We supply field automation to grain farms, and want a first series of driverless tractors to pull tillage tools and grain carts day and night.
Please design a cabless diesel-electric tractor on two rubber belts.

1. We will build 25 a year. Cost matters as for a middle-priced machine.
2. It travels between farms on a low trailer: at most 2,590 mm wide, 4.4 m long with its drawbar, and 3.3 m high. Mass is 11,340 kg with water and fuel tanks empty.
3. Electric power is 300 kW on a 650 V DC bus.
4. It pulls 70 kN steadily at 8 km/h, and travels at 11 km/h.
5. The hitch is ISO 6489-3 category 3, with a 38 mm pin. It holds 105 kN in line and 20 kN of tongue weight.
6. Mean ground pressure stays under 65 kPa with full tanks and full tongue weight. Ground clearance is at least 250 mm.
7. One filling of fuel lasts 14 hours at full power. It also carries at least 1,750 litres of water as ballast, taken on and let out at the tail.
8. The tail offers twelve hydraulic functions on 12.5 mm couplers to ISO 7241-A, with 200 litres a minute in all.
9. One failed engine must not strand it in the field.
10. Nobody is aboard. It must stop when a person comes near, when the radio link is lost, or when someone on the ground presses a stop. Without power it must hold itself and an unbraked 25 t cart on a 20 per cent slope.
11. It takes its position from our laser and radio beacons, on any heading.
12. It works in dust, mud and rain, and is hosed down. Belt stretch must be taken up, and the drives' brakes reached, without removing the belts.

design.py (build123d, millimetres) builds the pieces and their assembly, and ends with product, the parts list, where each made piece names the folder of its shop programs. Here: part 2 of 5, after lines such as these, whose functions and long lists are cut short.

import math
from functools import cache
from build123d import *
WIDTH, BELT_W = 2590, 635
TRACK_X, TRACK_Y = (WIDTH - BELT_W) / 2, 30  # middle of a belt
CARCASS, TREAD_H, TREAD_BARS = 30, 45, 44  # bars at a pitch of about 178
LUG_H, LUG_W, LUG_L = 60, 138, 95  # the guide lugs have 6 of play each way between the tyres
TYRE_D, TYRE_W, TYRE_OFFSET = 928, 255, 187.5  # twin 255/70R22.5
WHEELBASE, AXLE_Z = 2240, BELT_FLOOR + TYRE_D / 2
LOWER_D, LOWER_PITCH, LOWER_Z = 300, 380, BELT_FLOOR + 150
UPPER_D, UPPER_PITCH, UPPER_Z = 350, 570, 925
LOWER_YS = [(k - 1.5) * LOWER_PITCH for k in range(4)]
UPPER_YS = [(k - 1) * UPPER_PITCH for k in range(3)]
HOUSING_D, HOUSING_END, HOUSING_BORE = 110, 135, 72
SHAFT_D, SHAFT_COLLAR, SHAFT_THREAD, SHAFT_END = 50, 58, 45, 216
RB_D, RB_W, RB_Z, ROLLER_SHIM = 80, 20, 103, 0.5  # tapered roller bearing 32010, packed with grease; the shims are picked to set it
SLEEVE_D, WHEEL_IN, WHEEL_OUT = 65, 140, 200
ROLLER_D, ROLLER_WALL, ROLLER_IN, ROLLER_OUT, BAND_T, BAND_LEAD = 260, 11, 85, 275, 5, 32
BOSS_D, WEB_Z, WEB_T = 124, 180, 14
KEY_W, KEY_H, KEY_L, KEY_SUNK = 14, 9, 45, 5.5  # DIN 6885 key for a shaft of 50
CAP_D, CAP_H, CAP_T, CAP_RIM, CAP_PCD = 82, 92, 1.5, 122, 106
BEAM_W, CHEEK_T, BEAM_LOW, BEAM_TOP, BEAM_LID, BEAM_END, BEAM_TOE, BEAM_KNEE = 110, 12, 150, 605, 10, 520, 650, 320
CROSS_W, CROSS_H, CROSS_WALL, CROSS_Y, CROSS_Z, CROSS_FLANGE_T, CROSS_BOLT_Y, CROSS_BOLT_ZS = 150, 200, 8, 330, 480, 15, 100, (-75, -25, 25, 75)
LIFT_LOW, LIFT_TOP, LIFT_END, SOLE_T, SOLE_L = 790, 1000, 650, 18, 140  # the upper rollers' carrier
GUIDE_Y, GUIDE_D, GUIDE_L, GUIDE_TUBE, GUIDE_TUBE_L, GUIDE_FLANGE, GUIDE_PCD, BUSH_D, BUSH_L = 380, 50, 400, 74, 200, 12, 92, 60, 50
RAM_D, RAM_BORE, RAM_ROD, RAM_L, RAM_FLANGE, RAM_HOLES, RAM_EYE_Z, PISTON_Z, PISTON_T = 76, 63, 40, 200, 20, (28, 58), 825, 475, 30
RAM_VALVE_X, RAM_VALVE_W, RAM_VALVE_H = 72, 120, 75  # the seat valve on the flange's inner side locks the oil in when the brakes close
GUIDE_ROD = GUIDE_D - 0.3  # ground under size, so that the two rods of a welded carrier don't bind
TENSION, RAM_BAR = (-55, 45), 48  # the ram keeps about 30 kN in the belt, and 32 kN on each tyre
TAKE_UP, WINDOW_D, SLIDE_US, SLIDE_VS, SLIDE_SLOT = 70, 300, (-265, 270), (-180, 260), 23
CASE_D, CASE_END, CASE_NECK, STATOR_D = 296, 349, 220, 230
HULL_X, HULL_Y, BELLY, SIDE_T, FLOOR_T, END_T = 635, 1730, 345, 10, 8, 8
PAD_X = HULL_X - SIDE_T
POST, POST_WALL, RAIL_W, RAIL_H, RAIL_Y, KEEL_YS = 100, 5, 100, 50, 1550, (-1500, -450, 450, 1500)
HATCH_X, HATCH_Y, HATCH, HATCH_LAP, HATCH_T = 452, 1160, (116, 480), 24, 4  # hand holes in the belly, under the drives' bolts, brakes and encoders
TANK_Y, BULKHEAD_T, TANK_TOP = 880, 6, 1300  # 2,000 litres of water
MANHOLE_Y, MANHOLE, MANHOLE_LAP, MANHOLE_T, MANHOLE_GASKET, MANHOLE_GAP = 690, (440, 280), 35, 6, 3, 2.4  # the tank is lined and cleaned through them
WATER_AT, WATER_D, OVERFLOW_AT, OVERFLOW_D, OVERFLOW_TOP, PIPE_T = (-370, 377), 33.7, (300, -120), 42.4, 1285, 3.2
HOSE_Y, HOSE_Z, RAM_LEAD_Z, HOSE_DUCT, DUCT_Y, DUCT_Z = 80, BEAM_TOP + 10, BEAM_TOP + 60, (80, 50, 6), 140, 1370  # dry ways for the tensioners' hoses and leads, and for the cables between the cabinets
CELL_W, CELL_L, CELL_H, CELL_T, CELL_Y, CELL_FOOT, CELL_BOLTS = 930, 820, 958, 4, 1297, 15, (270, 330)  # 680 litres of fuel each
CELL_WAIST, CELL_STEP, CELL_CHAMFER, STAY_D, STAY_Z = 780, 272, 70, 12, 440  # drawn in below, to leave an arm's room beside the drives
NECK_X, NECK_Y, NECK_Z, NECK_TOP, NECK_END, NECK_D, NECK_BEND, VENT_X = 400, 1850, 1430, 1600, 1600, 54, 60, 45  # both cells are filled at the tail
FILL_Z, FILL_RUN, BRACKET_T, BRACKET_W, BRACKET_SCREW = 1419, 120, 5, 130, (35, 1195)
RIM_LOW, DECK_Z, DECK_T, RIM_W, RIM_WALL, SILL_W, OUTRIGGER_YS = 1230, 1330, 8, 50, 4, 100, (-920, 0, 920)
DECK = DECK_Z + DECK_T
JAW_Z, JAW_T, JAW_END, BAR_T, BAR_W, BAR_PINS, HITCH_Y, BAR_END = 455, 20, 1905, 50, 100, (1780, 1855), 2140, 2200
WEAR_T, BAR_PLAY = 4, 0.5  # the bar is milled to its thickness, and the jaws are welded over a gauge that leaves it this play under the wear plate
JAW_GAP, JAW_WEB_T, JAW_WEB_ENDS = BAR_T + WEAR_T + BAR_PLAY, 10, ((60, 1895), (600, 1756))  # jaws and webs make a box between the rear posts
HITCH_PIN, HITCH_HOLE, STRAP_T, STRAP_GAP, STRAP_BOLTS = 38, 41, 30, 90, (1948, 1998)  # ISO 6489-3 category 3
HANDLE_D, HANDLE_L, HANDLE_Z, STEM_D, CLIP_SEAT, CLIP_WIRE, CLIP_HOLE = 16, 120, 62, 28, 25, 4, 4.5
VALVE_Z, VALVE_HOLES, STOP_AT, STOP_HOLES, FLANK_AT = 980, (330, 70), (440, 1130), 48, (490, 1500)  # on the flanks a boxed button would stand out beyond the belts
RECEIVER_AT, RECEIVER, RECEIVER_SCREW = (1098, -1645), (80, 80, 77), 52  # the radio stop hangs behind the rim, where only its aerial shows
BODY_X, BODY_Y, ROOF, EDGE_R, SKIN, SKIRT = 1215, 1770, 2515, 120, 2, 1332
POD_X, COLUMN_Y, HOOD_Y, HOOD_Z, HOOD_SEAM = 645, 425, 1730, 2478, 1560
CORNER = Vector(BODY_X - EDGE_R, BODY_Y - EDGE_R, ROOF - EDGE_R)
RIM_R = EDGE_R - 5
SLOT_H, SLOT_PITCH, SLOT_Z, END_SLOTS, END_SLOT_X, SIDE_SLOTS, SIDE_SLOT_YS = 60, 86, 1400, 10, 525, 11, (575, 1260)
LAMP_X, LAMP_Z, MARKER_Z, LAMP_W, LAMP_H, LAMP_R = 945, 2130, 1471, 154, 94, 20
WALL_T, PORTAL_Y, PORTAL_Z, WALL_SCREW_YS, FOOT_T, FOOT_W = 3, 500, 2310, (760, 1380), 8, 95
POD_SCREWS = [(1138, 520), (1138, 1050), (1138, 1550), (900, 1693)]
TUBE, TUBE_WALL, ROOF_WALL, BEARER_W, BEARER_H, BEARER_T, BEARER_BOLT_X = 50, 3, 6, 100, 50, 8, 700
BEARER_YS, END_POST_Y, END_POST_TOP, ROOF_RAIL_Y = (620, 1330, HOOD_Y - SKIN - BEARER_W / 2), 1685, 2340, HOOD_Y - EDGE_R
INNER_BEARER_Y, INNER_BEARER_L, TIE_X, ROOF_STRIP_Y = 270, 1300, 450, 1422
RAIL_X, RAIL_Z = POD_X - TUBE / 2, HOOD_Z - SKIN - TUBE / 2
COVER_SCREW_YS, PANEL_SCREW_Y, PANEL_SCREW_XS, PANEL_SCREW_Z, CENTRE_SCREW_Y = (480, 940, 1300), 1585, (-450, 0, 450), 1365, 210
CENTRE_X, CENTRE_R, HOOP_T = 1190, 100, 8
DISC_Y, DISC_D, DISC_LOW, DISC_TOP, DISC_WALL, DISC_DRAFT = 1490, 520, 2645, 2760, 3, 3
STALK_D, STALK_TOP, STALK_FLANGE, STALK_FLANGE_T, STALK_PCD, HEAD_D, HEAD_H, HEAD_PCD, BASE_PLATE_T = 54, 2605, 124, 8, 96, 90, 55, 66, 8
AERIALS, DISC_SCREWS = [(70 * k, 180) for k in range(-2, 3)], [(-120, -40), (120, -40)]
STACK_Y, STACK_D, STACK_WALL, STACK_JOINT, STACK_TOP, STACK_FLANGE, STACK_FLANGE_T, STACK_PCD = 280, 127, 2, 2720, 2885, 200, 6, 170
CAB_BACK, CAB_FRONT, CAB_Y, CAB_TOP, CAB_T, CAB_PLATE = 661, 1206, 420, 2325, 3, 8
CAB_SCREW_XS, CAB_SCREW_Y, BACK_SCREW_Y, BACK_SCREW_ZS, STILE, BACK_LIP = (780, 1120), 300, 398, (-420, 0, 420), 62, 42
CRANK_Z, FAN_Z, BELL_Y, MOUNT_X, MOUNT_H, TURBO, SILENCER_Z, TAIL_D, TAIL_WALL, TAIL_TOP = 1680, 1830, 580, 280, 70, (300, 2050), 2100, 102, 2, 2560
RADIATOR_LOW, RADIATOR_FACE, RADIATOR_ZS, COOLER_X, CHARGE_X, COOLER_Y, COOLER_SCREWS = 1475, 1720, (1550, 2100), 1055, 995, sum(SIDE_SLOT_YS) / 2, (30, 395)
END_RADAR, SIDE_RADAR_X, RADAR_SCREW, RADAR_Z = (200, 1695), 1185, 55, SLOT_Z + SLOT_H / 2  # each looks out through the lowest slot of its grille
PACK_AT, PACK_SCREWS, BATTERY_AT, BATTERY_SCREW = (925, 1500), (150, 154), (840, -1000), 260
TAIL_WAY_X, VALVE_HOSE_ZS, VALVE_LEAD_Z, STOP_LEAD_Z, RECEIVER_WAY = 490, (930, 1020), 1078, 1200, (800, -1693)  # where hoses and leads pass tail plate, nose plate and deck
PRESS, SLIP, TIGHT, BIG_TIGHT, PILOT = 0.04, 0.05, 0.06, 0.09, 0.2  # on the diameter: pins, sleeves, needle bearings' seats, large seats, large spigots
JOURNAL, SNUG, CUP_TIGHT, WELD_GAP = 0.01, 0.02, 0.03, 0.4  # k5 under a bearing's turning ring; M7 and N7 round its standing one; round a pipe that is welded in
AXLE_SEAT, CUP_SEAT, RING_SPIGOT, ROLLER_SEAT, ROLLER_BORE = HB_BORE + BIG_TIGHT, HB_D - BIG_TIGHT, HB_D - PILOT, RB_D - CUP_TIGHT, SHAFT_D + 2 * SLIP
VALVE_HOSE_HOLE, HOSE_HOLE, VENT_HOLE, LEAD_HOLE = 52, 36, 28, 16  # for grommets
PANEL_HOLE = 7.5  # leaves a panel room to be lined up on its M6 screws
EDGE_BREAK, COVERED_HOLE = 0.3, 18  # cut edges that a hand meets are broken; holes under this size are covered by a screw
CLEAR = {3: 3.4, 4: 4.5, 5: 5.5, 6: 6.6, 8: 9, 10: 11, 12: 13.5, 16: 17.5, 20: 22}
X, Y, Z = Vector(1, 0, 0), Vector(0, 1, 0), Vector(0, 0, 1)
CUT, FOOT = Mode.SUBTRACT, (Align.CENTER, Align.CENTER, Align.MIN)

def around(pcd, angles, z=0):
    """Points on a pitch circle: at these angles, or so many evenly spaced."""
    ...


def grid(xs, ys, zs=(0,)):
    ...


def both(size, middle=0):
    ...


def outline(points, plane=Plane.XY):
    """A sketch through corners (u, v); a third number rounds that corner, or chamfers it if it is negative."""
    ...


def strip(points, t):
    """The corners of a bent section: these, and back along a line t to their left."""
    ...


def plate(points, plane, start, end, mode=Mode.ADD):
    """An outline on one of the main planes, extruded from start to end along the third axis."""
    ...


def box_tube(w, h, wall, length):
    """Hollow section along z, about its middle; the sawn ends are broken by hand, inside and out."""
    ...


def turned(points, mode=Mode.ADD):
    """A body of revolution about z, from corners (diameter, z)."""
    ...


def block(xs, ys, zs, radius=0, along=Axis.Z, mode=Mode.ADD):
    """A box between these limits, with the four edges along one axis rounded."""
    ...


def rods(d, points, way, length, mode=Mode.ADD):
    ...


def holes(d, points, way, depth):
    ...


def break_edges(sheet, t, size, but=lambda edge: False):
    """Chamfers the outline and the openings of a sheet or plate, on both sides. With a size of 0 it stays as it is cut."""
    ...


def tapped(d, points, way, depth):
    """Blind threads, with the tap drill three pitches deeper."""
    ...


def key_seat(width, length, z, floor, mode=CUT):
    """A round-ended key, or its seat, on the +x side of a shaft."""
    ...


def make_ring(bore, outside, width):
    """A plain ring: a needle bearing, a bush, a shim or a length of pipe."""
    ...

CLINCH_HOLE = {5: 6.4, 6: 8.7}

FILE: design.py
def make_tyre():
    lo, hi, side = TYRE_OFFSET - 95, TYRE_OFFSET + 95, TYRE_W / 2
    grooves = [corner for z in (-60, -20, 20, 60) for corner in ((TYRE_D, TYRE_OFFSET + z - 5), (TYRE_D - 20, TYRE_OFFSET + z - 3), (TYRE_D - 20, TYRE_OFFSET + z + 3), (TYRE_D, TYRE_OFFSET + z + 5))]
    with BuildPart() as tyre:
        turned([(571.5, lo), (597, lo - 6), (620, lo - 12), (760, TYRE_OFFSET - side - 4, 250), (TYRE_D, TYRE_OFFSET - side + 12, -12), *grooves, (TYRE_D, TYRE_OFFSET + side - 12, -12),
                (760, TYRE_OFFSET + side + 4, 250), (620, hi + 12), (597, hi + 6), (571.5, hi), (553, hi - 34), (640, hi - 4), (760, TYRE_OFFSET + side - 12), (TYRE_D - 60, TYRE_OFFSET + side - 28, -20),
                (TYRE_D - 60, TYRE_OFFSET - side + 28, -20), (760, TYRE_OFFSET - side + 12), (640, lo + 4), (553, lo + 34)])
    return tyre.part


# ---------------------------------------------------------------- belts and rollers
def belt_sketch(offset_by):
    """The loop over both tyres and the outer two upper rollers, grown by so much."""
    circles = [(-WHEELBASE / 2, AXLE_Z, TYRE_D / 2), (WHEELBASE / 2, AXLE_Z, TYRE_D / 2), (UPPER_PITCH, UPPER_Z, UPPER_D / 2), (-UPPER_PITCH, UPPER_Z, UPPER_D / 2)]
    run, rise = WHEELBASE / 2 - UPPER_PITCH, UPPER_Z - AXLE_Z
    slope = math.atan2(rise, -run) - math.acos((TYRE_D - UPPER_D) / 2 / math.hypot(run, rise))
    normals = [math.pi - slope, 1.5 * math.pi, 2 * math.pi + slope, 2.5 * math.pi, 3 * math.pi - slope]
    on = lambda k, a: Vector(0, circles[k % 4][0] + (circles[k % 4][2] + offset_by) * math.cos(a), circles[k % 4][1] + (circles[k % 4][2] + offset_by) * math.sin(a))
    edges = []
    for k, (a, b) in enumerate(zip(normals, normals[1:])):
        edges += [Edge.make_three_point_arc(on(k, a), on(k, (a + b) / 2), on(k, b)), Edge.make_line(on(k, b), on(k + 1, b))]
    return Face(Wire(edges))


def make_belt():
    """Friction-drive rubber belt: chevron bars outside, staggered left and right, and one row of guide lugs inside."""
    outside, inside = belt_sketch(CARCASS).outer_wire(), belt_sketch(0).outer_wire()

    def lying(path, along, x):
        along = along / TREAD_BARS % 1
        return Plane(path.position_at(along) + X * x, x_dir=X, z_dir=path.tangent_at(along).cross(X))

    def bar_section(along, x, height):
        at = lying(outside, along, x)
        corners = [at.from_local_coords((0, y, z)) for y, z in ((-38, -8), (38, -8), (22, height), (-22, height))]
        return Wire.make_polygon([Vector(c.X, c.Y, max(c.Z, 0)) for c in corners])

    def lug(along):
        at = lying(inside, along, 0)
        return Solid.make_loft([Wire.make_rect(w, l, at.offset(z)) for z, w, l in ((10, LUG_W, LUG_L), (-LUG_H, LUG_W - 30, LUG_L - 45))], True)

    bars = [Solid.make_loft([bar_section(k + (side > 0) / 2 + 1.1 * f, side * (f * (BELT_W / 2 + 12) - 14), TREAD_H) for f in (0, 1 / 3, 2 / 3, 1)], True) for k in range(TREAD_BARS) for side in (-1, 1)]
    with BuildPart() as belt:
        extrude(belt_sketch(CARCASS), BELT_W / 2, X, both=True)
        extrude(belt_sketch(0), BELT_W / 2, X, both=True, mode=CUT)
        add(bars + [lug(k) for k in range(TREAD_BARS)], clean=False)
    return belt.part


def mirrored(corners):
    return [(c[0], -c[1], *c[2:]) for c in reversed(corners)] + corners


def make_roller_housing():
    with BuildPart() as housing:
        turned(mirrored([(HOUSING_D, HOUSING_END, -1)]) + mirrored([(HOUSING_BORE, RB_Z), (ROLLER_SEAT, RB_Z), (ROLLER_SEAT, HOUSING_END, -1)])[::-1])
    return housing.part


ROLLER_KEY_Z = (WHEEL_IN + WHEEL_OUT) / 2


def make_roller_shaft():
    """The collar and its shims space the inner races; ring nuts on M45 x 1.5 draw wheels, sleeves and races against it."""
    with BuildPart() as shaft:
        turned(mirrored([(SHAFT_COLLAR, RB_Z - ROLLER_SHIM), (SHAFT_D + JOURNAL, RB_Z - ROLLER_SHIM), (SHAFT_D + JOURNAL, WHEEL_OUT - 4, -1), (SHAFT_THREAD - 2.4, WHEEL_OUT - 4), (SHAFT_THREAD - 2.4, WHEEL_OUT - 1),
                         (SHAFT_THREAD, WHEEL_OUT - 1), (SHAFT_THREAD, SHAFT_END, -1), (0, SHAFT_END)]))
        for z in both(ROLLER_KEY_Z):
            key_seat(KEY_W, KEY_L, z, SHAFT_D / 2 - KEY_SUNK)
    return shaft.part


def make_seal_sleeve():
    with BuildPart() as sleeve:
        turned([(ROLLER_BORE, 0, -0.5), (SLEEVE_D, 0, -1), (SLEEVE_D, WHEEL_IN - RB_Z - RB_W, -1), (ROLLER_BORE, WHEEL_IN - RB_Z - RB_W, -0.5)])
    return sleeve.part


def roller_wheel_section(stock=0):
    """Cast with draft in both dishes; stock lies on tread, rim faces, boss faces and bore."""
    rim, back, front = ROLLER_D - 2 * ROLLER_WALL, WEB_Z - WEB_T / 2, WEB_Z + WEB_T / 2
    return [(BOSS_D - 30, WHEEL_IN - stock), (BOSS_D - 26, back, -6), (rim - 6, back, -7), (rim + stock / 15, ROLLER_IN - stock), (ROLLER_D + 2 * stock, ROLLER_IN - stock),
            (ROLLER_D + 2 * stock, ROLLER_OUT + stock), (rim + stock / 15, ROLLER_OUT + stock), (rim - 6, front, 8), (BOSS_D + 2, front, -4), (BOSS_D, WHEEL_OUT + stock)]


def make_roller_wheel():
    """The outer end of the rim is eased, to start the tyre's band."""
    section, eased, seat_end = roller_wheel_section(), ROLLER_D - 0.5, ROLLER_OUT - BAND_LEAD
    section[4:6] = [(ROLLER_D, ROLLER_IN, -1), (ROLLER_D, seat_end), (eased, seat_end + 2), (eased, ROLLER_OUT, -1)]
    with BuildPart() as wheel:
        turned([(ROLLER_BORE, WHEEL_IN, -1), *section, (ROLLER_BORE, WHEEL_OUT, -1)])
        block((0, SHAFT_D / 2 + 3.8), both(KEY_W / 2), (WHEEL_IN, WHEEL_OUT), mode=CUT)
        tapped(6, around(CAP_PCD, 3, WHEEL_OUT), -Z, 13)
    return wheel.part


def make_tyre_band():
    """The steel base of a press-on tyre."""
    return make_ring(ROLLER_D - BIG_TIGHT, ROLLER_D + 2 * BAND_T, ROLLER_OUT - ROLLER_IN)  # it is bought 0.4 under its seat; drawn stretched


def make_roller_tyre(d):
    base = ROLLER_D + 2 * BAND_T
    with BuildPart() as tyre:
        turned([(base, ROLLER_IN), (d, ROLLER_IN + 2, -6), (d, ROLLER_OUT - 2, -6), (base, ROLLER_OUT)])
    return tyre.part


def make_ring_nut():
    with BuildPart() as nut:
        turned([(SHAFT_THREAD, 0), (65, 0, -2), (65, 10), (SHAFT_THREAD, 10)])
        with PolarLocations(65 / 2, 4):
            Box(5, 6, 20, mode=CUT)
    return nut.part


CAP_BEND, CAP_CROWN = 3, 30


def make_hub_cap():
    """Spun and plated; it covers the outer ring nut."""
    with BuildPart() as cap:
        turned([(CAP_RIM, 0), (CAP_RIM, CAP_T), (CAP_D, CAP_T, CAP_BEND), (CAP_D, CAP_H, CAP_CROWN + CAP_T), (0, CAP_H), (0, CAP_H - CAP_T),
                (CAP_D - 2 * CAP_T, CAP_H - CAP_T, CAP_CROWN), (CAP_D - 2 * CAP_T, 0, CAP_BEND + CAP_T)])
        holes(CLEAR[6], around(CAP_PCD, 3), Z, CAP_T)
    return cap.part


# ---------------------------------------------------------------- roller beam and tensioner, about the middle of a belt
LID_Z, CHEEK_X = BEAM_TOP - BEAM_LID, BEAM_W / 2 - CHEEK_T
RAM_SCREWS = grid(both(RAM_HOLES[0]), both(RAM_HOLES[1]))
GUIDE_SCREWS, CROSS_BOLTS = around(GUIDE_PCD, 4), grid([0], both(CROSS_BOLT_Y), CROSS_BOLT_ZS)


def make_beam_cheek(edge=EDGE_BREAK):
    half = [(BEAM_TOE, BEAM_LOW, 60), (BEAM_TOE, BEAM_KNEE, 70), (BEAM_END, BEAM_KNEE, 20), (BEAM_END, LID_Z, 15)]
    with BuildPart() as cheek:
        plate(half + [(-y, z, r) for y, z, r in reversed(half)], Plane.YZ, 0, CHEEK_T)
        holes(HOUSING_D + 0.4, grid([0], LOWER_YS, [LOWER_Z]), X, CHEEK_T)
        break_edges(cheek, CHEEK_T, edge)
    return cheek.part


def make_inner_beam_cheek(edge=EDGE_BREAK):
    with BuildPart() as cheek:
        add(make_beam_cheek(edge))
        holes(12, [(0, y + cross, z + CROSS_Z) for _, y, z in CROSS_BOLTS for cross in both(CROSS_Y)], X, CHEEK_T)
    return cheek.part


def make_cross_flange():
    with BuildPart() as flange:
        block((-CROSS_FLANGE_T, 0), both(CROSS_BOLT_Y + 25), both(CROSS_H / 2 + 10), 15, Axis.X)
        holes(CLEAR[12], CROSS_BOLTS, -X, CROSS_FLANGE_T)
    return flange.part


def make_beam_lid(edge=EDGE_BREAK):
    end, low = BEAM_END + BEAM_LID, BEAM_KNEE + 40
    with BuildPart() as lid:
        plate(strip([(end, low), (end, BEAM_TOP, 15 + BEAM_LID), (-end, BEAM_TOP, 15 + BEAM_LID), (-end, low)], BEAM_LID), Plane.YZ, -BEAM_W / 2, BEAM_W / 2)
        holes(RAM_D + 1, [(0, 0, LID_Z)], Z, BEAM_LID)
        holes(GUIDE_TUBE + 0.5, grid([0], both(GUIDE_Y), [LID_Z]), Z, BEAM_LID)
        holes(10, [(x, y, LID_Z) for x, y, _ in RAM_SCREWS], Z, BEAM_LID)
        holes(8, [(x, y + guide, LID_Z) for x, y, _ in GUIDE_SCREWS for guide in both(GUIDE_Y)], Z, BEAM_LID)
        break_edges(lid, BEAM_LID, edge)
    return lid.part


def make_carrier_cheek(edge=EDGE_BREAK):
    with BuildPart() as cheek:
        plate([(-LIFT_END + 120, LIFT_LOW, 40), (LIFT_END - 120, LIFT_LOW, 40), (LIFT_END, LIFT_LOW + 80, 40), (LIFT_END, LIFT_TOP, 60), (-LIFT_END, LIFT_TOP, 60), (-LIFT_END, LIFT_LOW + 80, 40)], Plane.YZ, 0, CHEEK_T)
        holes(HOUSING_D + 0.4, grid([0], UPPER_YS, [UPPER_Z]), X, CHEEK_T)
        holes(20.5, [(0, 0, RAM_EYE_Z)], X, CHEEK_T)
        break_edges(cheek, CHEEK_T, edge)
    return cheek.part


def make_carrier_sole():
    with BuildPart() as sole:
        block(both(BEAM_W / 2), both(SOLE_L / 2), (-SOLE_T, 0), 5)
        holes(CLEAR[16], [(0, 0, 0)], -Z, SOLE_T)
    return sole.part


def make_guide_rod():
    with BuildPart() as rod:
        turned([(0, 0), (GUIDE_ROD, 0, -1), (GUIDE_ROD, -GUIDE_L, -1), (0, -GUIDE_L)])
        tapped(16, [(0, 0, 0)], -Z, 34)
    return rod.part


def make_guide_tube():
    low = GUIDE_FLANGE - GUIDE_TUBE_L
    with BuildPart() as tube:
        turned([(BUSH_D, low, -1), (GUIDE_TUBE, low, -1), (GUIDE_TUBE, 0), (BEAM_W - 2, 0), (BEAM_W - 2, GUIDE_FLANGE, -1), (BUSH_D, GUIDE_FLANGE, -1)])
        holes(CLEAR[8], GUIDE_SCREWS, Z, GUIDE_FLANGE)
    return tube.part


def make_ram_barrel():
    piston = PISTON_Z - BEAM_TOP
    with BuildPart() as barrel:
        block(both(44), both(72), (0, RAM_FLANGE), 10)
        block((-RAM_VALVE_X, -42), both(RAM_VALVE_W / 2), (0, RAM_VALVE_H))
        rods(RAM_D, [(0, 0, 0)], -Z, RAM_L)
        holes(RAM_BORE, [(0, 0, piston + TENSION[0])], Z, PISTON_T + TENSION[1] - TENSION[0])
        holes(RAM_ROD + 0.1, [(0, 0, piston)], Z, RAM_L)
        holes(CLEAR[10], RAM_SCREWS, Z, RAM_FLANGE)
    return barrel.part


def make_ram_rod():
    piston, eye = PISTON_Z - BEAM_TOP, RAM_EYE_Z - BEAM_TOP
    with BuildPart() as rod:
        turned([(0, piston), (RAM_BORE - 0.1, piston), (RAM_BORE - 0.1, piston + PISTON_T), (RAM_ROD, piston + PISTON_T), (RAM_ROD, eye), (0, eye)])
        rods(54, [(-CHEEK_X, 0, eye)], X, 2 * CHEEK_X)
        holes(20.2, [(-CHEEK_X, 0, eye)], X, 2 * CHEEK_X)
    return rod.part


# ---------------------------------------------------------------- hull and deck, from the middle of the tractor
FLOOR_Z, END_Y, RIM_X, RIM_Y, RIM_H = BELLY + FLOOR_T, HULL_Y - 8, CORNER.X + RIM_R, CORNER.Y + RIM_R, DECK_Z - RIM_LOW
AXLE_YS, LID_TOP = both(WHEELBASE / 2, TRACK_Y), TANK_TOP + BULKHEAD_T
CELL_SCREWS = grid(both(CELL_BOLTS[0]), both(CELL_BOLTS[1]))
VALVE_SCREWS = grid(both(VALVE_HOLES[0]), [END_Y], both(VALVE_HOLES[1], VALVE_Z))
STOP_SCREWS = [(x + dx, END_Y, STOP_AT[1]) for x in both(STOP_AT[0]) for dx in both(STOP_HOLES)]
HATCH_AT, HATCH_SCREWS = grid(both(HATCH_X), both(HATCH_Y)), grid(both((HATCH[0] + HATCH_LAP) / 2), (0, *both(HATCH[1] / 2 - 10)))
MANHOLE_AT, MANHOLE_U, MANHOLE_V = grid([0], both(MANHOLE_Y)), (MANHOLE[0] + MANHOLE_LAP) / 2, (MANHOLE[1] + MANHOLE_LAP) / 2
MANHOLE_SCREWS = grid([MANHOLE_U * k / 2 for k in range(-2, 3)], both(MANHOLE_V)) + grid(both(MANHOLE_U), both(MANHOLE_V / 3))
NECK_SCREWS = [(x + dx, END_Y, BRACKET_SCREW[1]) for x in both(NECK_X) for dx in both(BRACKET_SCREW[0])]
RECEIVER_SCREWS, HOSE_X = grid([0], both(RECEIVER_SCREW)), PAD_X - HOSE_DUCT[1] + HOSE_DUCT[2] + 10
TAIL_HOSES, STOP_LEADS, VALVE_LEAD = grid([TAIL_WAY_X], [0], VALVE_HOSE_ZS), grid(both(TAIL_WAY_X), [0], [STOP_LEAD_Z]), [(TAIL_WAY_X, 0, VALVE_LEAD_Z)]
TUBES = {  # width, height, wall, length
    "Hull post": (POST, POST, POST_WALL, RIM_LOW - FLOOR_Z),
    "Belly rail": (RAIL_W, RAIL_H, POST_WALL, 2 * RAIL_Y),
    "Belly cross member": (RAIL_W, RAIL_H, POST_WALL, 2 * (HULL_X - RAIL_W)),
    "Cross beam": (CROSS_W, CROSS_H, CROSS_WALL, 2 * (TRACK_X - CROSS_FLANGE_T) - BEAM_W),
    "Sill": (SILL_W, RIM_H, POST_WALL, 2 * (RIM_Y - RIM_W)),
    "Side rim": (RIM_W, RIM_H, RIM_WALL, 2 * CORNER.Y),
    "End rim": (RIM_W, RIM_H, RIM_WALL, 2 * CORNER.X),
    "Outrigger": (RIM_W, RIM_H, RIM_WALL, RIM_X - RIM_W - HULL_X - SILL_W),
    "Body post": (TUBE, TUBE, TUBE_WALL, RAIL_Z - TUBE / 2 - DECK - BEARER_T),
    "End post": (TUBE, TUBE, TUBE_WALL, END_POST_TOP - DECK - BEARER_T),
    "Roof rail": (TUBE, TUBE, ROOF_WALL, 2 * ROOF_RAIL_Y),
    "Roof bridge": (RAIL_W, TUBE, ROOF_WALL, 2 * (POD_X - TUBE)),
    "Bearer tie": (TUBE, TUBE, TUBE_WALL, BEARER_YS[0] - INNER_BEARER_Y - BEARER_W),
    "Cable duct": (100, 80, TUBE_WALL, 1120),
}


def make_tube(name):
    with BuildPart() as tube:
        box_tube(*TUBES[name])
    return tube.part


def make_sill():
    with BuildPart() as sill:
        box_tube(*TUBES["Sill"])
        holes(12, [(BEARER_BOLT_X - HULL_X - SILL_W / 2, RIM_H / 2, s * y) for y in BEARER_YS for s in (-1, 1)], -Y, POST_WALL)
    return sill.part


def make_hull_side(edge=EDGE_BREAK):
    half, opening = [(HULL_Y, BELLY), (HULL_Y, RIM_LOW), (RIM_Y - RIM_W, RIM_LOW), (RIM_Y - RIM_W, DECK_Z)], CASE_D + 14
    with BuildPart() as side:
        plate(half + [(-y, z) for y, z in reversed(half)], Plane.YZ, 0, SIDE_T)
        holes(opening, grid([0], (*AXLE_YS, AXLE_YS[1] + TAKE_UP), [AXLE_Z]), X, SIDE_T)
        block((0, SIDE_T), (AXLE_YS[1], AXLE_YS[1] + TAKE_UP), both(opening / 2, AXLE_Z), mode=CUT)
        for y in both(CROSS_Y, TRACK_Y):
            block((0, SIDE_T), both(CROSS_W / 2 + 0.15, y), both(CROSS_H / 2 + 0.15, CROSS_Z), 2 * CROSS_WALL, Axis.X, CUT)
        holes(HOSE_HOLE, [(0, HOSE_Y, HOSE_Z)], X, SIDE_T)
        holes(LEAD_HOLE, [(0, HOSE_Y, RAM_LEAD_Z)], X, SIDE_T)
        break_edges(side, SIDE_T, edge)
    return side.part


def make_drive_hatch(edge=EDGE_BREAK):
    with BuildPart() as hatch:
        block(both(HATCH[0] / 2 + HATCH_LAP), both(HATCH[1] / 2 + HATCH_LAP), (-HATCH_T, 0), 15)
        holes(CLEAR[8], HATCH_SCREWS, -Z, HATCH_T)
        break_edges(hatch, HATCH_T, edge)
    return hatch.part


def manhole_plate(t):
    block(both(MANHOLE[0] / 2 + MANHOLE_LAP), both(MANHOLE[1] / 2 + MANHOLE_LAP), (-t, 0), 20)
    holes(CLEAR[8], MANHOLE_SCREWS, -Z, t)


def make_manhole_cover(edge=EDGE_BREAK):
    with BuildPart() as cover:
        manhole_plate(MANHOLE_T)
        break_edges(cover, MANHOLE_T, edge)
    return cover.part


def make_manhole_gasket():
    """The cover squeezes it by a fifth."""
    with BuildPart() as gasket:
        manhole_plate(MANHOLE_GASKET)
        block(both(MANHOLE[0] / 2), both(MANHOLE[1] / 2), both(MANHOLE_GASKET), 40, mode=CUT)
    return gasket.part


def make_hull_floor(edge=EDGE_BREAK):
    with BuildPart() as floor:
        block(both(PAD_X), both(HULL_Y), (0, FLOOR_T))
        holes(CLEAR[12], [(x, y + cell, 0) for x, y, _ in CELL_SCREWS for cell in both(CELL_Y)], Z, FLOOR_T)
        holes(40, grid(both(CELL_BOLTS[0]), both(CELL_Y)), Z, FLOOR_T)  # the cells' drain plugs lie flush in them
        holes(OVERFLOW_D + WELD_GAP, [(*OVERFLOW_AT, 0)], Z, FLOOR_T)
        for (length, width), places, cover_screws in ((HATCH, HATCH_AT, HATCH_SCREWS), (MANHOLE, MANHOLE_AT, MANHOLE_SCREWS)):
            for x, y, _ in places:
                block(both(length / 2, x), both(width / 2, y), (0, FLOOR_T), 40, mode=CUT)
                holes(8, [(x + u, y + v, 0) for u, v, _ in cover_screws], Z, FLOOR_T)
        holes(20, grid(both(PAD_X - 70), both(HULL_Y - 140)), Z, FLOOR_T)  # drains of the motor bays
        break_edges(floor, FLOOR_T, edge)
    return floor.part


def make_nose_plate():
    with BuildPart() as nose:
        block(both(PAD_X - POST), (-END_T, 0), (FLOOR_Z, RIM_LOW))
        holes(6, [(x, 0, z) for x, _, z in STOP_SCREWS], -Y, END_T)
        holes(16, STOP_LEADS, -Y, END_T)  # M16 x 1.5
    return nose.part


def make_tail_plate():
    with BuildPart() as tail:
        add(make_nose_plate())
        holes(8, [(x, 0, z) for x, _, z in VALVE_SCREWS + NECK_SCREWS], -Y, END_T)
        holes(VALVE_HOSE_HOLE, TAIL_HOSES, -Y, END_T)
        holes(20, VALVE_LEAD, -Y, END_T)  # M20 x 1.5
        holes(WATER_D + WELD_GAP, [(WATER_AT[0], 0, WATER_AT[1])], -Y, END_T)
    return tail.part


def make_water_tank_bulkhead():
    with BuildPart() as bulkhead:
        block(both(PAD_X), (-BULKHEAD_T, 0), (FLOOR_Z, TANK_TOP))
    return bulkhead.part


def make_rear_tank_bulkhead():
    with BuildPart() as bulkhead:
        add(make_water_tank_bulkhead())
        holes(WATER_D + WELD_GAP, [(WATER_AT[0], 0, WATER_AT[1])], -Y, BULKHEAD_T)
    return bulkhead.part


def make_water_pipe():
    """It fills and drains the tank from the tail, and lies under the rear cell's chamfer."""
    return make_ring(WATER_D - 2 * PIPE_T, WATER_D, END_Y - TANK_Y + BULKHEAD_T)


def make_overflow_pipe():
    """The tank breathes through it, and spills under the belly when it is full."""
    with BuildPart() as pipe:
        add(make_ring(OVERFLOW_D - 2 * PIPE_T, OVERFLOW_D, OVERFLOW_TOP - BELLY))
        chamfer(pipe.edges().filter_by(GeomType.CIRCLE), EDGE_BREAK)
    return pipe.part


def channel_section(w, h, t, length):
    """Along z, with its back on y = 0."""
    block(both(w / 2), (0, h), both(length / 2))
    block(both(w / 2 - t), (t, h), both(length / 2), mode=CUT)


def make_hose_duct():
    """Welded to side, floor and lid, it makes a dry shaft through the water."""
    with BuildPart() as duct:
        channel_section(*HOSE_DUCT, TANK_TOP - FLOOR_Z)
    return duct.part


def make_water_tank_baffle():
    with BuildPart() as baffle:
        plate([(-PAD_X, FLOOR_Z, -60), (PAD_X, FLOOR_Z, -60), (PAD_X, TANK_TOP - 60), (-PAD_X, TANK_TOP - 60)], Plane.XZ, -BULKHEAD_T / 2, BULKHEAD_T / 2)
        holes(220, grid((-380, 0, 380), [-BULKHEAD_T], (600, 980)), Y, 2 * BULKHEAD_T)
    return baffle.part


def make_water_tank_lid():
    with BuildPart() as lid:
        block(both(PAD_X), both(TANK_Y), (0, BULKHEAD_T))
        for x in both(HOSE_X + 5):
            block(both(14, x), both(25, HOSE_Y), (0, BULKHEAD_T), 10, mode=CUT)
    return lid.part


def make_water_coupling():
    """It shuts when the hose comes off."""
    with BuildPart() as coupling:
        turned([(25, 0), (44, 0), (44, 12), (56, 12), (56, 23), (46, 23), (46, 48, -2), (0, 48), (0, 42), (25, 42)])
    return coupling.part


def make_rim_corner():
    with BuildPart() as corner:
        Cylinder(RIM_R, RIM_H, align=FOOT)
        Cylinder(RIM_R - RIM_WALL, RIM_H, align=FOOT, mode=CUT)
        block((0, RIM_R), (0, RIM_R), (0, RIM_H), mode=Mode.INTERSECT)
    return corner.part


CAB_SCREWS = grid(CAB_SCREW_XS, both(CAB_SCREW_Y))
COOLER_FEET, PACK_FEET, BATTERY_FEET = grid(both(COOLER_SCREWS[0]), both(COOLER_SCREWS[1])), grid(both(PACK_SCREWS[0]), both(PACK_SCREWS[1])), grid([0], both(BATTERY_SCREW))
DECK_FEET = ((COOLER_FEET, [(CHARGE_X, COOLER_Y), (COOLER_X, -COOLER_Y)]), (PACK_FEET, [(PACK_AT[0], y) for y in both(PACK_AT[1])]), (BATTERY_FEET, [BATTERY_AT]))
DECK_SCREWS = [(x + u, y + v, 0) for feet, places in DECK_FEET for x, y in places for u, v, _ in feet]


def make_deck_plate(edge=EDGE_BREAK):
    with BuildPart() as deck:
        plate([(HULL_X, -RIM_Y), (RIM_X, -RIM_Y, RIM_R), (RIM_X, RIM_Y, RIM_R), (HULL_X, RIM_Y)], Plane.XY, 0, DECK_T)
        holes(8, DECK_SCREWS, Z, DECK_T)
        holes(12, [(BEARER_BOLT_X, s * y, 0) for y in BEARER_YS for s in (-1, 1)], Z, DECK_T)
        holes(CLEAR[8], CAB_SCREWS, Z, DECK_T)
        holes(CLEAR[8], [(x, s * y, 0) for x, y in POD_SCREWS for s in (-1, 1)], Z, DECK_T)
        holes(6, [(RECEIVER_AT[0] + u, RECEIVER_AT[1] + v, 0) for u, v, _ in RECEIVER_SCREWS], Z, DECK_T)
        holes(HOSE_HOLE, [(*RECEIVER_WAY, 0)], Z, DECK_T)
        break_edges(deck, DECK_T, edge)
    return deck.part


# ---------------------------------------------------------------- fuel cells, from the middle of their underside
CELL_FILLER, CELL_VENT, CELL_SENDER, CELL_PORTS = (NECK_X, -250), (NECK_X + VENT_X, -350), (-330, -200), [(-225, -275), (-270, -275)]
CELL_BEND, CELL_TOP, STAY_AT = 3 * CELL_T, CELL_H + CELL_T, [(0, -CELL_T, STAY_Z)]


def cell_section(top=CELL_H):
    """The shell's corners: the first half of them lie outside, the second half inside."""
    wide, waist = CELL_W / 2, CELL_WAIST / 2
    half = [(waist - CELL_CHAMFER, 0, CELL_BEND), (waist, CELL_CHAMFER, CELL_BEND), (waist, CELL_STEP, CELL_BEND - CELL_T), (wide, CELL_STEP + wide - waist, CELL_BEND), (wide, top)]
    return strip([(-c[0], *c[1:]) for c in reversed(half)] + half, CELL_T)


def cell_wall(top):
    corners = cell_section(top)
    plate(corners[len(corners) // 2:], Plane.XZ, -CELL_T / 2, CELL_T / 2)
    holes(STAY_D + WELD_GAP, STAY_AT, Y, 2 * CELL_T)


def make_fuel_cell_shell():
    with BuildPart() as shell:
        plate(cell_section(), Plane.XZ, -CELL_L / 2, CELL_L / 2)
        holes(20, grid(both(CELL_BOLTS[0]), [0]), Z, CELL_T)
    return shell.part


def make_fuel_cell_end():
    with BuildPart() as end:
        cell_wall(CELL_H)
    return end.part


def make_fuel_cell_baffle():
    with BuildPart() as baffle:
        cell_wall(CELL_H - 80)
        holes(160, grid(both(230), [-CELL_T], (260, 620)), Y, 2 * CELL_T)
        holes(70, grid(both(CELL_BOLTS[0]), [-CELL_T], [CELL_T]), Y, 2 * CELL_T)  # over the drains
    return baffle.part


def make_cell_stay():
    """It ties the two flat ends together."""
    with BuildPart() as stay:
        Cylinder(STAY_D / 2, CELL_L)
    return stay.part


def make_fuel_cell_lid():
    with BuildPart() as lid:
        block(both(CELL_W / 2), both(CELL_L / 2), (0, CELL_T))
        for d, at in ((NECK_D - 4, CELL_FILLER), (16, CELL_VENT), (24, CELL_SENDER)):
            holes(d, [(*at, 0)], Z, CELL_T)
        holes(14, [(*port, 0) for port in CELL_PORTS], Z, CELL_T)
    return lid.part


def make_fuel_cell_foot():
    with BuildPart() as foot:
        block(both(40), both(CELL_BOLTS[1] + 60), (-CELL_FOOT, 0), 10)
        holes(12, grid([0], both(CELL_BOLTS[1])), -Z, CELL_FOOT)
        holes(16, [(0, 0, 0)], -Z, CELL_FOOT)
    return foot.part


def elbow(rise, run):
    """A pipe that stands on z = 0, and turns toward +y at this height."""
    with BuildLine(Plane.YZ) as way:
        FilletPolyline((0, 0), (0, rise), (run, rise), radius=NECK_BEND)
    with BuildSketch() as section:
        Circle(NECK_D / 2)
        Circle(NECK_D / 2 - 2, mode=CUT)
    sweep(section.sketch, way.line)


def make_fuel_elbow():
    with BuildPart() as inlet:
        elbow(FILL_Z - FLOOR_Z - CELL_FOOT - CELL_TOP, FILL_RUN)
    return inlet.part


def make_filler():
    """Upside down, from its mouth; the cell's vent hose comes back to the head under the cap."""
    with BuildPart() as filler:
        elbow(NECK_TOP - NECK_Z, NECK_Y - NECK_END)
        block(both(VENT_X + 16), both(32), (-20, 0), 16)
        holes(NECK_D - 4, [(0, 0, 0)], -Z, 20)
        turned([(0, -20), (84, -20), (84, -44, 6), (0, -44)])
        block(both(34), both(6), (-58, -40), 4)
    return filler.part


def make_neck_bracket():
    """From the tail plate, round the rim, to a filler neck."""
    near, far, knee = END_Y + BRACKET_T, BODY_Y + BRACKET_T, RIM_LOW - 2 * BRACKET_T
    with BuildPart() as bracket:
        plate(strip([(near, BRACKET_SCREW[1] - 20), (near, knee, 1.5 * BRACKET_T), (far, knee, 2.5 * BRACKET_T), (far, NECK_Z + 45)], BRACKET_T), Plane.YZ, -BRACKET_W / 2, BRACKET_W / 2)
        holes(CLEAR[8], grid(both(BRACKET_SCREW[0]), [END_Y], BRACKET_SCREW[1:]), Y, BRACKET_T)
        holes(NECK_D + WELD_GAP, [(0, BODY_Y, NECK_Z)], Y, BRACKET_T)
        holes(VENT_HOLE, grid(both(VENT_X), [BODY_Y], [NECK_Z]), Y, BRACKET_T)
    return bracket.part

def make_vent_nipple():
    with BuildPart() as nipple:
        turned([(14, 0), (26, 0), (26, 4), (18, 4), (18, 18, -1), (14, 18)])
    return nipple.part


def make_level_sender():
    with BuildPart() as sender:
        turned([(0, 25 - CELL_H), (20, 25 - CELL_H), (20, 0), (44, 0), (44, 8), (36, 8), (36, 24, -3), (0, 24)])
    return sender.part


# ---------------------------------------------------------------- drawbar
BAR_Z, PIN_HOLE, PIN_TAIL, CROSS_DROP, PIN_HEAD = JAW_Z + JAW_T, HITCH_PIN + 1, 30, 10, [(54, 14, -2), (54, 0), (HITCH_PIN, 0)]
JAW_GRIP, HITCH_GRIP = 2 * JAW_T + JAW_GAP, BAR_T + STRAP_GAP + STRAP_T


def make_drawbar_jaw(edge=EDGE_BREAK):
    half = [(PAD_X - POST, END_Y), (PAD_X - POST, HULL_Y), (PAD_X - 10, HULL_Y), (PAD_X - 10, HULL_Y + 45), (110, JAW_END, 60)]
    with BuildPart() as jaw:
        plate(half + [(-c[0], *c[1:]) for c in reversed(half)], Plane.XY, 0, JAW_T)
        holes(PIN_HOLE, grid([0], BAR_PINS), Z, JAW_T)
        break_edges(jaw, JAW_T, edge)
    return jaw.part


def make_jaw_web():
    with BuildPart() as web:
        block(both(round(math.dist(*JAW_WEB_ENDS)) / 2), both(JAW_WEB_T / 2), (0, JAW_GAP))
    return web.part


def bar_outline(start, end, t):
    plate([(-BAR_W / 2, start, 10), (BAR_W / 2, start, 10), (BAR_W / 2, end, 45), (-BAR_W / 2, end, 45)], Plane.XY, 0, t)


def make_drawbar(edge=EDGE_BREAK):
    with BuildPart() as bar:
        bar_outline(END_Y + 14, BAR_END, BAR_T)
        holes(PIN_HOLE, grid([0], BAR_PINS), Z, BAR_T)
        holes(HITCH_HOLE, [(0, HITCH_Y, 0)], Z, BAR_T)
        holes(20, grid([0], STRAP_BOLTS), Z, BAR_T)
        break_edges(bar, BAR_T, edge)
    return bar.part


def make_wear_plate():
    with BuildPart() as wear:
        block(both(BAR_W / 2), (END_Y + 14, JAW_END - 12), (0, WEAR_T), 10)
        holes(PIN_HOLE, grid([0], BAR_PINS), Z, WEAR_T)
    return wear.part


def make_hammer_strap(edge=EDGE_BREAK):
    with BuildPart() as strap:
        bar_outline(STRAP_BOLTS[0] - 32, BAR_END, STRAP_T)
        holes(HITCH_HOLE, [(0, HITCH_Y, 0)], Z, STRAP_T)
        holes(CLEAR[20], grid([0], STRAP_BOLTS), Z, STRAP_T)
        break_edges(strap, STRAP_T, edge)
    return strap.part


def make_strap_spacer(edge=EDGE_BREAK):
    with BuildPart() as spacer:
        block(both(BAR_W / 2), (STRAP_BOLTS[0] - 32, STRAP_BOLTS[1] + 32), (0, STRAP_GAP), 10)
        holes(CLEAR[20], grid([0], STRAP_BOLTS), Z, STRAP_GAP)
        break_edges(spacer, STRAP_GAP, edge)
    return spacer.part


def make_drawbar_pin():
    """A cross bolt under the lower jaw keeps it in."""
    end = -JAW_GRIP - PIN_TAIL
    with BuildPart() as pin:
        turned([(0, 14), *PIN_HEAD, (HITCH_PIN, end, -4), (0, end)])
        holes(CLEAR[8], [(-HITCH_PIN, 0, -JAW_GRIP - CROSS_DROP)], X, 2 * HITCH_PIN)
    return pin.part


def make_hitch_pin():
    """Its stem holds a cross handle, with room for gloved fingers under it; its slim nose finds the tongue's eye, and takes the clip."""
    top, end = HANDLE_Z + HANDLE_D, -HITCH_GRIP - PIN_TAIL
    with BuildPart() as pin:
        turned([(0, top), (STEM_D, top, -2), (STEM_D, 14), *PIN_HEAD, (HITCH_PIN, -HITCH_GRIP), (CLIP_SEAT, -HITCH_GRIP - 6), (CLIP_SEAT, end, -4), (0, end)])
        holes(HANDLE_D, [(-STEM_D, 0, HANDLE_Z)], X, 2 * STEM_D)
        holes(CLIP_HOLE, [(-CLIP_SEAT, 0, -HITCH_GRIP - CROSS_DROP)], X, 2 * CLIP_SEAT)
    return pin.part


def make_hitch_clip():
    """R-clip, about the hitch pin's axis; its bent leg is drawn 0.2 into the pin."""
    peak = ((CLIP_SEAT + CLIP_WIRE) / 2 - 0.2) * math.sqrt(2)
    with BuildPart() as clip:
        with BuildLine() as wire:
            FilletPolyline((-35, 0), (55, 0), (55, 22), (40, 22), (peak - 5, 5), (0, peak), (5 - peak, 5), (-34, 14), radius=1.5 * CLIP_WIRE)
        with BuildSketch(Plane.YZ.offset(-35)) as section:
            Circle(CLIP_WIRE / 2)
        sweep(section.sketch, wire.line)
    return clip.part


# ---------------------------------------------------------------- body frame
BEARER_L = 2 * (HULL_X + SILL_W)
ROOF_SCREW_YS = [s * y for y in (CENTRE_SCREW_Y, *COVER_SCREW_YS, DISC_Y, PANEL_SCREW_Y) for s in (-1, 1)]
STALK_SCREWS, KNEE_T = around(STALK_PCD, 4), 6


def channel(length, bolts):
    channel_section(BEARER_W, BEARER_H, BEARER_T, length)
    holes(CLEAR[12], grid([0], [0], bolts), Y, BEARER_T)


def make_engine_bearer():
    with BuildPart() as bearer:
        channel(BEARER_L, both(BEARER_BOLT_X) + both(MOUNT_X))
    return bearer.part


def make_alternator_bearer():
    """Its ends lie on the deck, and two ties join it to the next bearer."""
    with BuildPart() as bearer:
        channel(INNER_BEARER_L, both(MOUNT_X))
    return bearer.part


def make_end_bearer():
    with BuildPart() as bearer:
        channel(BEARER_L, both(BEARER_BOLT_X))
        holes(6, grid([BEARER_W / 2], [PANEL_SCREW_Z - DECK], PANEL_SCREW_XS), -X, BEARER_T)
        holes(6, grid([END_RADAR[1] - BEARER_YS[2]], [0], both(RADAR_SCREW, END_RADAR[0])), Y, BEARER_T)
    return bearer.part


END_POST_Z = (END_POST_TOP + DECK + BEARER_T) / 2


def make_end_post():
    with BuildPart() as post:
        box_tube(*TUBES["End post"])
        holes(CLEAR[8], [(0, 0, z - END_POST_Z) for z in RADIATOR_ZS], -X, TUBE)
        holes(16, [(0, 0, z - END_POST_Z) for z in RADIATOR_ZS], X, TUBE)  # the screw's head passes, and bears on the far wall
    return post.part


def make_roof_rail():
    with BuildPart() as rail:
        box_tube(*TUBES["Roof rail"])
        holes(6, grid([0], [TUBE / 2], ROOF_SCREW_YS), -Y, ROOF_WALL)
        holes(CLEAR[6], [(0, 0, s * y) for y in WALL_SCREW_YS for s in (-1, 1)], X, TUBE)
        holes(12, [(0, 0, s * y) for y in WALL_SCREW_YS for s in (-1, 1)], -X, TUBE)  # the screw's head passes, and bears on the far wall
    return rail.part


def make_sensor_bridge():
    with BuildPart() as bridge:
        box_tube(*TUBES["Roof bridge"])
        holes(6, [(u, TUBE / 2, v) for u, v, _ in STALK_SCREWS], -Y, ROOF_WALL)
        holes(20, [(0, -TUBE, 0)], Y, 2 * TUBE)
    return bridge.part


def make_roof_knee():
    """Joins an end post to its roof rail, inside the hood's curve."""
    y, z = END_POST_Y + 15, RAIL_Z + 15
    with BuildPart() as knee:
        plate([(y, END_POST_TOP - 70), (y, z, 95), (ROOF_RAIL_Y - 60, z), (ROOF_RAIL_Y - 60, z - 40), (y - 40, END_POST_TOP - 70)], Plane.YZ, -KNEE_T / 2, KNEE_T / 2)
    return knee.part


# ---------------------------------------------------------------- body panels, from the middle of the tractor; the pod is the rear left one
HOOD_X, CORNER_AXES = POD_X - 2, Plane((0, 0, 0), x_dir=(1, -1, 0), z_dir=(1, 1, 1)).location
POD_NUTS = [(POD_X + WALL_T, y, RAIL_Z) for y in WALL_SCREW_YS]


def slot_rows(count):
    return [(SLOT_Z + k * SLOT_PITCH, SLOT_Z + k * SLOT_PITCH + SLOT_H) for k in range(count)]


def other_hand(piece):
    with BuildPart() as twin:
        add(piece.mirror(Plane.XZ))
    return twin.part


@cache
def make_pod_side(edge=EDGE_BREAK):
    with BuildPart() as side:
        plate(strip([(BODY_X, SKIRT), (BODY_X, ROOF, EDGE_R), (POD_X, ROOF)], SKIN), Plane.XZ, COLUMN_Y, CORNER.Y)
        for zs in slot_rows(SIDE_SLOTS):
            block(both(SKIN + 1, BODY_X), SIDE_SLOT_YS, zs, 6, Axis.X, CUT)
        break_edges(side, SKIN, edge)
        holes(22.3, [(BODY_X, *FLANK_AT)], -X, SKIN)  # its edge lies under the stop button's collar
    return side.part


@cache
def make_pod_end(edge=EDGE_BREAK):
    with BuildPart() as end:
        for r, mode in ((EDGE_R, Mode.ADD), (EDGE_R - SKIN, CUT)):
            rods(2 * r, [(CORNER.X, CORNER.Y, SKIRT)], Z, CORNER.Z - SKIRT, mode)
        block((0, CORNER.X), (0, BODY_Y), (SKIRT, ROOF), mode=CUT)
        block((0, BODY_X), (0, CORNER.Y), (SKIRT, ROOF), mode=CUT)
        with BuildSketch(Plane.YZ.offset(POD_X)) as section:
            add(outline(strip([(BODY_Y, SKIRT), (BODY_Y, ROOF, EDGE_R), (COLUMN_Y, ROOF)], SKIN)))
            add(outline([(0, 0), (CORNER.Y, 0), (CORNER.Y, ROOF), (0, ROOF)]), mode=CUT)
        extrude(section.sketch, CORNER.X - POD_X, X)
        for z in (LAMP_Z, MARKER_Z):
            block(both(LAMP_W / 2, LAMP_X), both(SKIN + 1, BODY_Y), both(LAMP_H / 2, z), LAMP_R, Axis.Y, CUT)
        break_edges(end, SKIN, edge, but=lambda rim: (rim @ 0.5 - CORNER).length < EDGE_R + SKIN)
        if edge:  # the two arcs round the ball corner
            for start, axis in ((X, Z), (Y, X)):
                for r in (EDGE_R, EDGE_R - SKIN):
                    revolve(outline([(r - edge, 0), (r, -edge), (r + edge, 0)], Plane(CORNER, x_dir=start, z_dir=start.cross(axis))), Axis(CORNER, axis), 90, mode=CUT)
    return end.part


def make_pod_side_mirrored(edge=EDGE_BREAK):
    return other_hand(make_pod_side(edge))


def make_pod_end_mirrored(edge=EDGE_BREAK):
    return other_hand(make_pod_end(edge))


def make_pod_corner():
    """A ball corner, pressed and welded in; it bulges toward +z. Trimmed along z, its edges leave a V for the weld."""
    ways = [CORNER_AXES.inverse() * Pos(way * (EDGE_R - SKIN)) for way in (X, Y, Z, X)]
    trim = [[a.position * math.cos(k * math.pi / 16) + b.position * math.sin(k * math.pi / 16) for k in range(9)] for a, b in zip(ways, ways[1:])]
    with BuildPart() as corner:
        Sphere(EDGE_R, rotation=(90, 90, 0))
        Sphere(EDGE_R - SKIN, rotation=(90, 90, 0), mode=CUT)
        extrude(Face(Wire([Edge.make_spline([(p.X, p.Y, 0) for p in side]) for side in trim])), 2 * EDGE_R, Z, mode=Mode.INTERSECT)
    return corner.part


def make_pod_wall(edge=EDGE_BREAK):
    """The pod's inner side, open toward the engine."""
    y, z = BODY_Y - SKIN, ROOF - SKIN
    with BuildPart() as wall:
        plate([(COLUMN_Y, DECK), (PORTAL_Y, DECK), (PORTAL_Y, PORTAL_Z, 60), (HOOD_Y, PORTAL_Z, 60), (HOOD_Y, DECK), (y, DECK), (y, z, EDGE_R - SKIN), (COLUMN_Y, z)], Plane.YZ, -WALL_T / 2, WALL_T / 2)
        holes(CLINCH_HOLE[6], [(-WALL_T, y, z) for _, y, z in POD_NUTS], X, 2 * WALL_T)
        break_edges(wall, WALL_T, edge)
    return wall.part


def make_pod_foot():
    x, y, start = BODY_X - SKIN, BODY_Y - SKIN, PACK_AT[0] - 50
    with BuildPart() as foot:
        plate([(x, COLUMN_Y), (x, y, EDGE_R - SKIN), (start, y), (start, y - FOOT_W), (x - FOOT_W, y - FOOT_W, 20), (x - FOOT_W, COLUMN_Y)], Plane.XY, -FOOT_T / 2, FOOT_T / 2)
        holes(8, [(*screw, -FOOT_T) for screw in POD_SCREWS], Z, 2 * FOOT_T)
        holes(6, grid([SIDE_RADAR_X], both(RADAR_SCREW, COOLER_Y), [-FOOT_T]), Z, 2 * FOOT_T)
    return foot.part


def make_lamp_grommet():
    with BuildPart() as grommet:
        for grow, ys in ((8, (0, 6)), (0, (-SKIN, 0)), (0.8, (-SKIN - 8, -SKIN))):
            block(both(LAMP_W / 2 + grow), ys, both(LAMP_H / 2 + grow), LAMP_R + grow, Axis.Y)
        block(both(LAMP_W / 2 - 6), both(20), both(LAMP_H / 2 - 6), LAMP_R - 6, Axis.Y, CUT)
    return grommet.part


def make_lamp():
    """It stretches its grommet by 1.5 all round."""
    with BuildPart() as lamp:
        block(both(LAMP_W / 2 - 4.5), (-45, 8), both(LAMP_H / 2 - 4.5), LAMP_R - 4.5, Axis.Y)
        fillet(lamp.faces().sort_by(Axis.Y)[-1].edges(), 2)
    return lamp.part


PANEL_TOP_SCREWS, PANEL_LOW_SCREWS = grid(both(RAIL_X), [PANEL_SCREW_Y], [HOOD_Z]), grid(PANEL_SCREW_XS, [HOOD_Y], [PANEL_SCREW_Z])
COVER_SCREWS, CENTRE_SCREWS = grid(both(RAIL_X), COVER_SCREW_YS, [HOOD_Z]), grid(both(RAIL_X), both(CENTRE_SCREW_Y), [HOOD_Z])
BRIDGE_SCREWS = grid(both(RAIL_X), [DISC_Y], [HOOD_Z])
STACK_SCREWS = [(x, y + STACK_Y, HOOD_Z - SKIN) for x, y, _ in around(STACK_PCD, 4)]


def make_grille_panel(edge=EDGE_BREAK):
    with BuildPart() as panel:
        plate(strip([(HOOD_Y, DECK + 1), (HOOD_Y, HOOD_Z, EDGE_R), (HOOD_SEAM, HOOD_Z)], SKIN), Plane.YZ, -HOOD_X, HOOD_X)
        for zs in slot_rows(END_SLOTS):
            block(both(END_SLOT_X), both(SKIN + 1, HOOD_Y), zs, 6, Axis.Y, CUT)
        holes(PANEL_HOLE, PANEL_TOP_SCREWS, -Z, SKIN)
        holes(PANEL_HOLE, PANEL_LOW_SCREWS, -Y, SKIN)
        break_edges(panel, SKIN, edge)
    return panel.part


def make_roof_cover(edge=EDGE_BREAK):
    with BuildPart() as cover:
        block(both(HOOD_X), (COLUMN_Y + 1, ROOF_STRIP_Y - 2), (HOOD_Z - SKIN, HOOD_Z))
        holes(PANEL_HOLE, COVER_SCREWS, -Z, SKIN)
        break_edges(cover, SKIN, edge)
    return cover.part


def make_roof_strip(edge=EDGE_BREAK):
    """It stays under the sensor's stalk when the engine's cover comes off."""
    with BuildPart() as roof:
        block(both(HOOD_X), (ROOF_STRIP_Y, HOOD_SEAM - 2), (HOOD_Z - SKIN, HOOD_Z))
        holes(PANEL_HOLE, BRIDGE_SCREWS + [(x, y + DISC_Y, HOOD_Z) for x, y, _ in STALK_SCREWS], -Z, SKIN)
        holes(30, [(0, DISC_Y, HOOD_Z)], -Z, SKIN)
        break_edges(roof, SKIN, edge)
    return roof.part


CENTRE_LOW = CAB_TOP + CAB_T + 1


def make_centre_roof(edge=EDGE_BREAK):
    with BuildPart() as roof:
        plate(strip([(CENTRE_X, CENTRE_LOW), (CENTRE_X, HOOD_Z, CENTRE_R), (-CENTRE_X, HOOD_Z, CENTRE_R), (-CENTRE_X, CENTRE_LOW)], SKIN), Plane.XZ, 1 - COLUMN_Y, COLUMN_Y - 1)
        holes(PANEL_HOLE, CENTRE_SCREWS, -Z, SKIN)
        holes(CLEAR[6], STACK_SCREWS, Z, SKIN)
        holes(STACK_D, [(0, STACK_Y, HOOD_Z)], -Z, SKIN)
        break_edges(roof, SKIN, edge)
    return roof.part


def make_roof_hoop(edge=EDGE_BREAK):
    half = [(CENTRE_X, HOOD_Z, CENTRE_R), (CENTRE_X, CENTRE_LOW), (BODY_X, CENTRE_LOW), (BODY_X, ROOF, EDGE_R)]
    with BuildPart() as hoop:
        plate(half + [(-c[0], *c[1:]) for c in reversed(half)], Plane.XZ, -HOOP_T / 2, HOOP_T / 2)
        break_edges(hoop, HOOP_T, edge)
    return hoop.part


# ---------------------------------------------------------------- roof sensors and stack
STALK_LOW, BASE_Z = HOOD_Z + STALK_FLANGE_T, STALK_TOP + HEAD_H
DISC_H, RADIO_H, HEAD_SCREW_Z = DISC_TOP - DISC_LOW, DISC_TOP - DISC_WALL - BASE_Z - BASE_PLATE_T, -20
HEAD_SCREWS, RADIO_SCREWS = around(HEAD_PCD, 3), grid(both(175), [60])


def make_stalk_flange():
    with BuildPart() as flange:
        Cylinder(STALK_FLANGE / 2, STALK_FLANGE_T, align=FOOT)
        holes(30, [(0, 0, 0)], Z, STALK_FLANGE_T)
        holes(CLEAR[6], STALK_SCREWS, Z, STALK_FLANGE_T)
    return flange.part


def make_stalk():
    with BuildPart() as stalk:
        turned([(STALK_D - 6, 0), (STALK_D, 0), (STALK_D, STALK_LOW - STALK_TOP), (STALK_D - 6, STALK_LOW - STALK_TOP)])
        holes(CLEAR[6], [(0, STALK_D, HEAD_SCREW_Z)], -Y, STALK_D)
    return stalk.part


def make_laser_head():
    with BuildPart() as head:
        turned([(16, -36), (STALK_D - 6.2, -36, -1), (STALK_D - 6.2, 0), (HEAD_D, 0, 6), (HEAD_D, HEAD_H), (16, HEAD_H)])
        holes(6, [(x, y, HEAD_H) for x, y, _ in HEAD_SCREWS], -Z, 14)
        holes(6, [(0, STALK_D / 2, HEAD_SCREW_Z)], -Y, 15)
    return head.part


def make_sensor_base():
    with BuildPart() as base:
        Cylinder(DISC_D / 2 - 6, BASE_PLATE_T, align=FOOT)
        holes(16, [(0, 0, 0)], Z, BASE_PLATE_T)
        holes(CLEAR[6], HEAD_SCREWS, Z, BASE_PLATE_T)
        holes(5, RADIO_SCREWS, Z, BASE_PLATE_T)
    return base.part


def make_radio_unit():
    with BuildPart() as radio:
        block(both(160), (-60, 200), (0, RADIO_H), 30)
        block(both(185), (45, 75), (0, 5), 5)
        holes(HEAD_D, [(0, 0, 0)], Z, 12)
        holes(CLEAR[5], RADIO_SCREWS, Z, 5)
        holes(6, [(*point, RADIO_H) for point in AERIALS + DISC_SCREWS], -Z, 12)
    return radio.part


def sensor_cover_section():
    return strip([(DISC_D / 2, 0), (DISC_D / 2 - DISC_H * math.tan(math.radians(DISC_DRAFT)), DISC_H, 10), (0, DISC_H)], DISC_WALL)


def make_sensor_cover():
    with BuildPart() as cover:
        revolve(outline(sensor_cover_section(), Plane.XZ), Axis.Z)
        holes(PANEL_HOLE, [(*point, DISC_H) for point in AERIALS + DISC_SCREWS], -Z, DISC_WALL)
    return cover.part


def make_aerial():
    with BuildPart() as aerial:
        turned([(0, -12), (6, -12), (6, 0), (16, 0), (16, 10), (10, 14), (8, 75, 3), (0, 75)])
    return aerial.part


STACK_LOW = HOOD_Z + STACK_FLANGE_T


def make_stack_flange():
    with BuildPart() as flange:
        turned([(STACK_D - 2 * STACK_WALL, 0), (STACK_FLANGE, 0), (STACK_FLANGE, STACK_FLANGE_T), (STACK_D - 2 * STACK_WALL, STACK_FLANGE_T)])
        holes(6, around(STACK_PCD, 4), Z, STACK_FLANGE_T)
    return flange.part


def make_lower_stack():
    return make_ring(STACK_D - 2 * STACK_WALL, STACK_D, STACK_JOINT - STACK_LOW)


def make_upper_stack():
    return make_ring(STACK_D - 2 * STACK_WALL, STACK_D, STACK_TOP - STACK_JOINT)


def make_band_clamp():
    with BuildPart() as clamp:
        turned([(STACK_D, -25), (STACK_D + 3, -25), (STACK_D + 3, -8), (STACK_D + 16, -4), (STACK_D + 16, 4), (STACK_D + 3, 8), (STACK_D + 3, 25), (STACK_D, 25)])
        block(both(14), (STACK_D / 2 + 1, STACK_D / 2 + 24), both(22), 3)
    return clamp.part
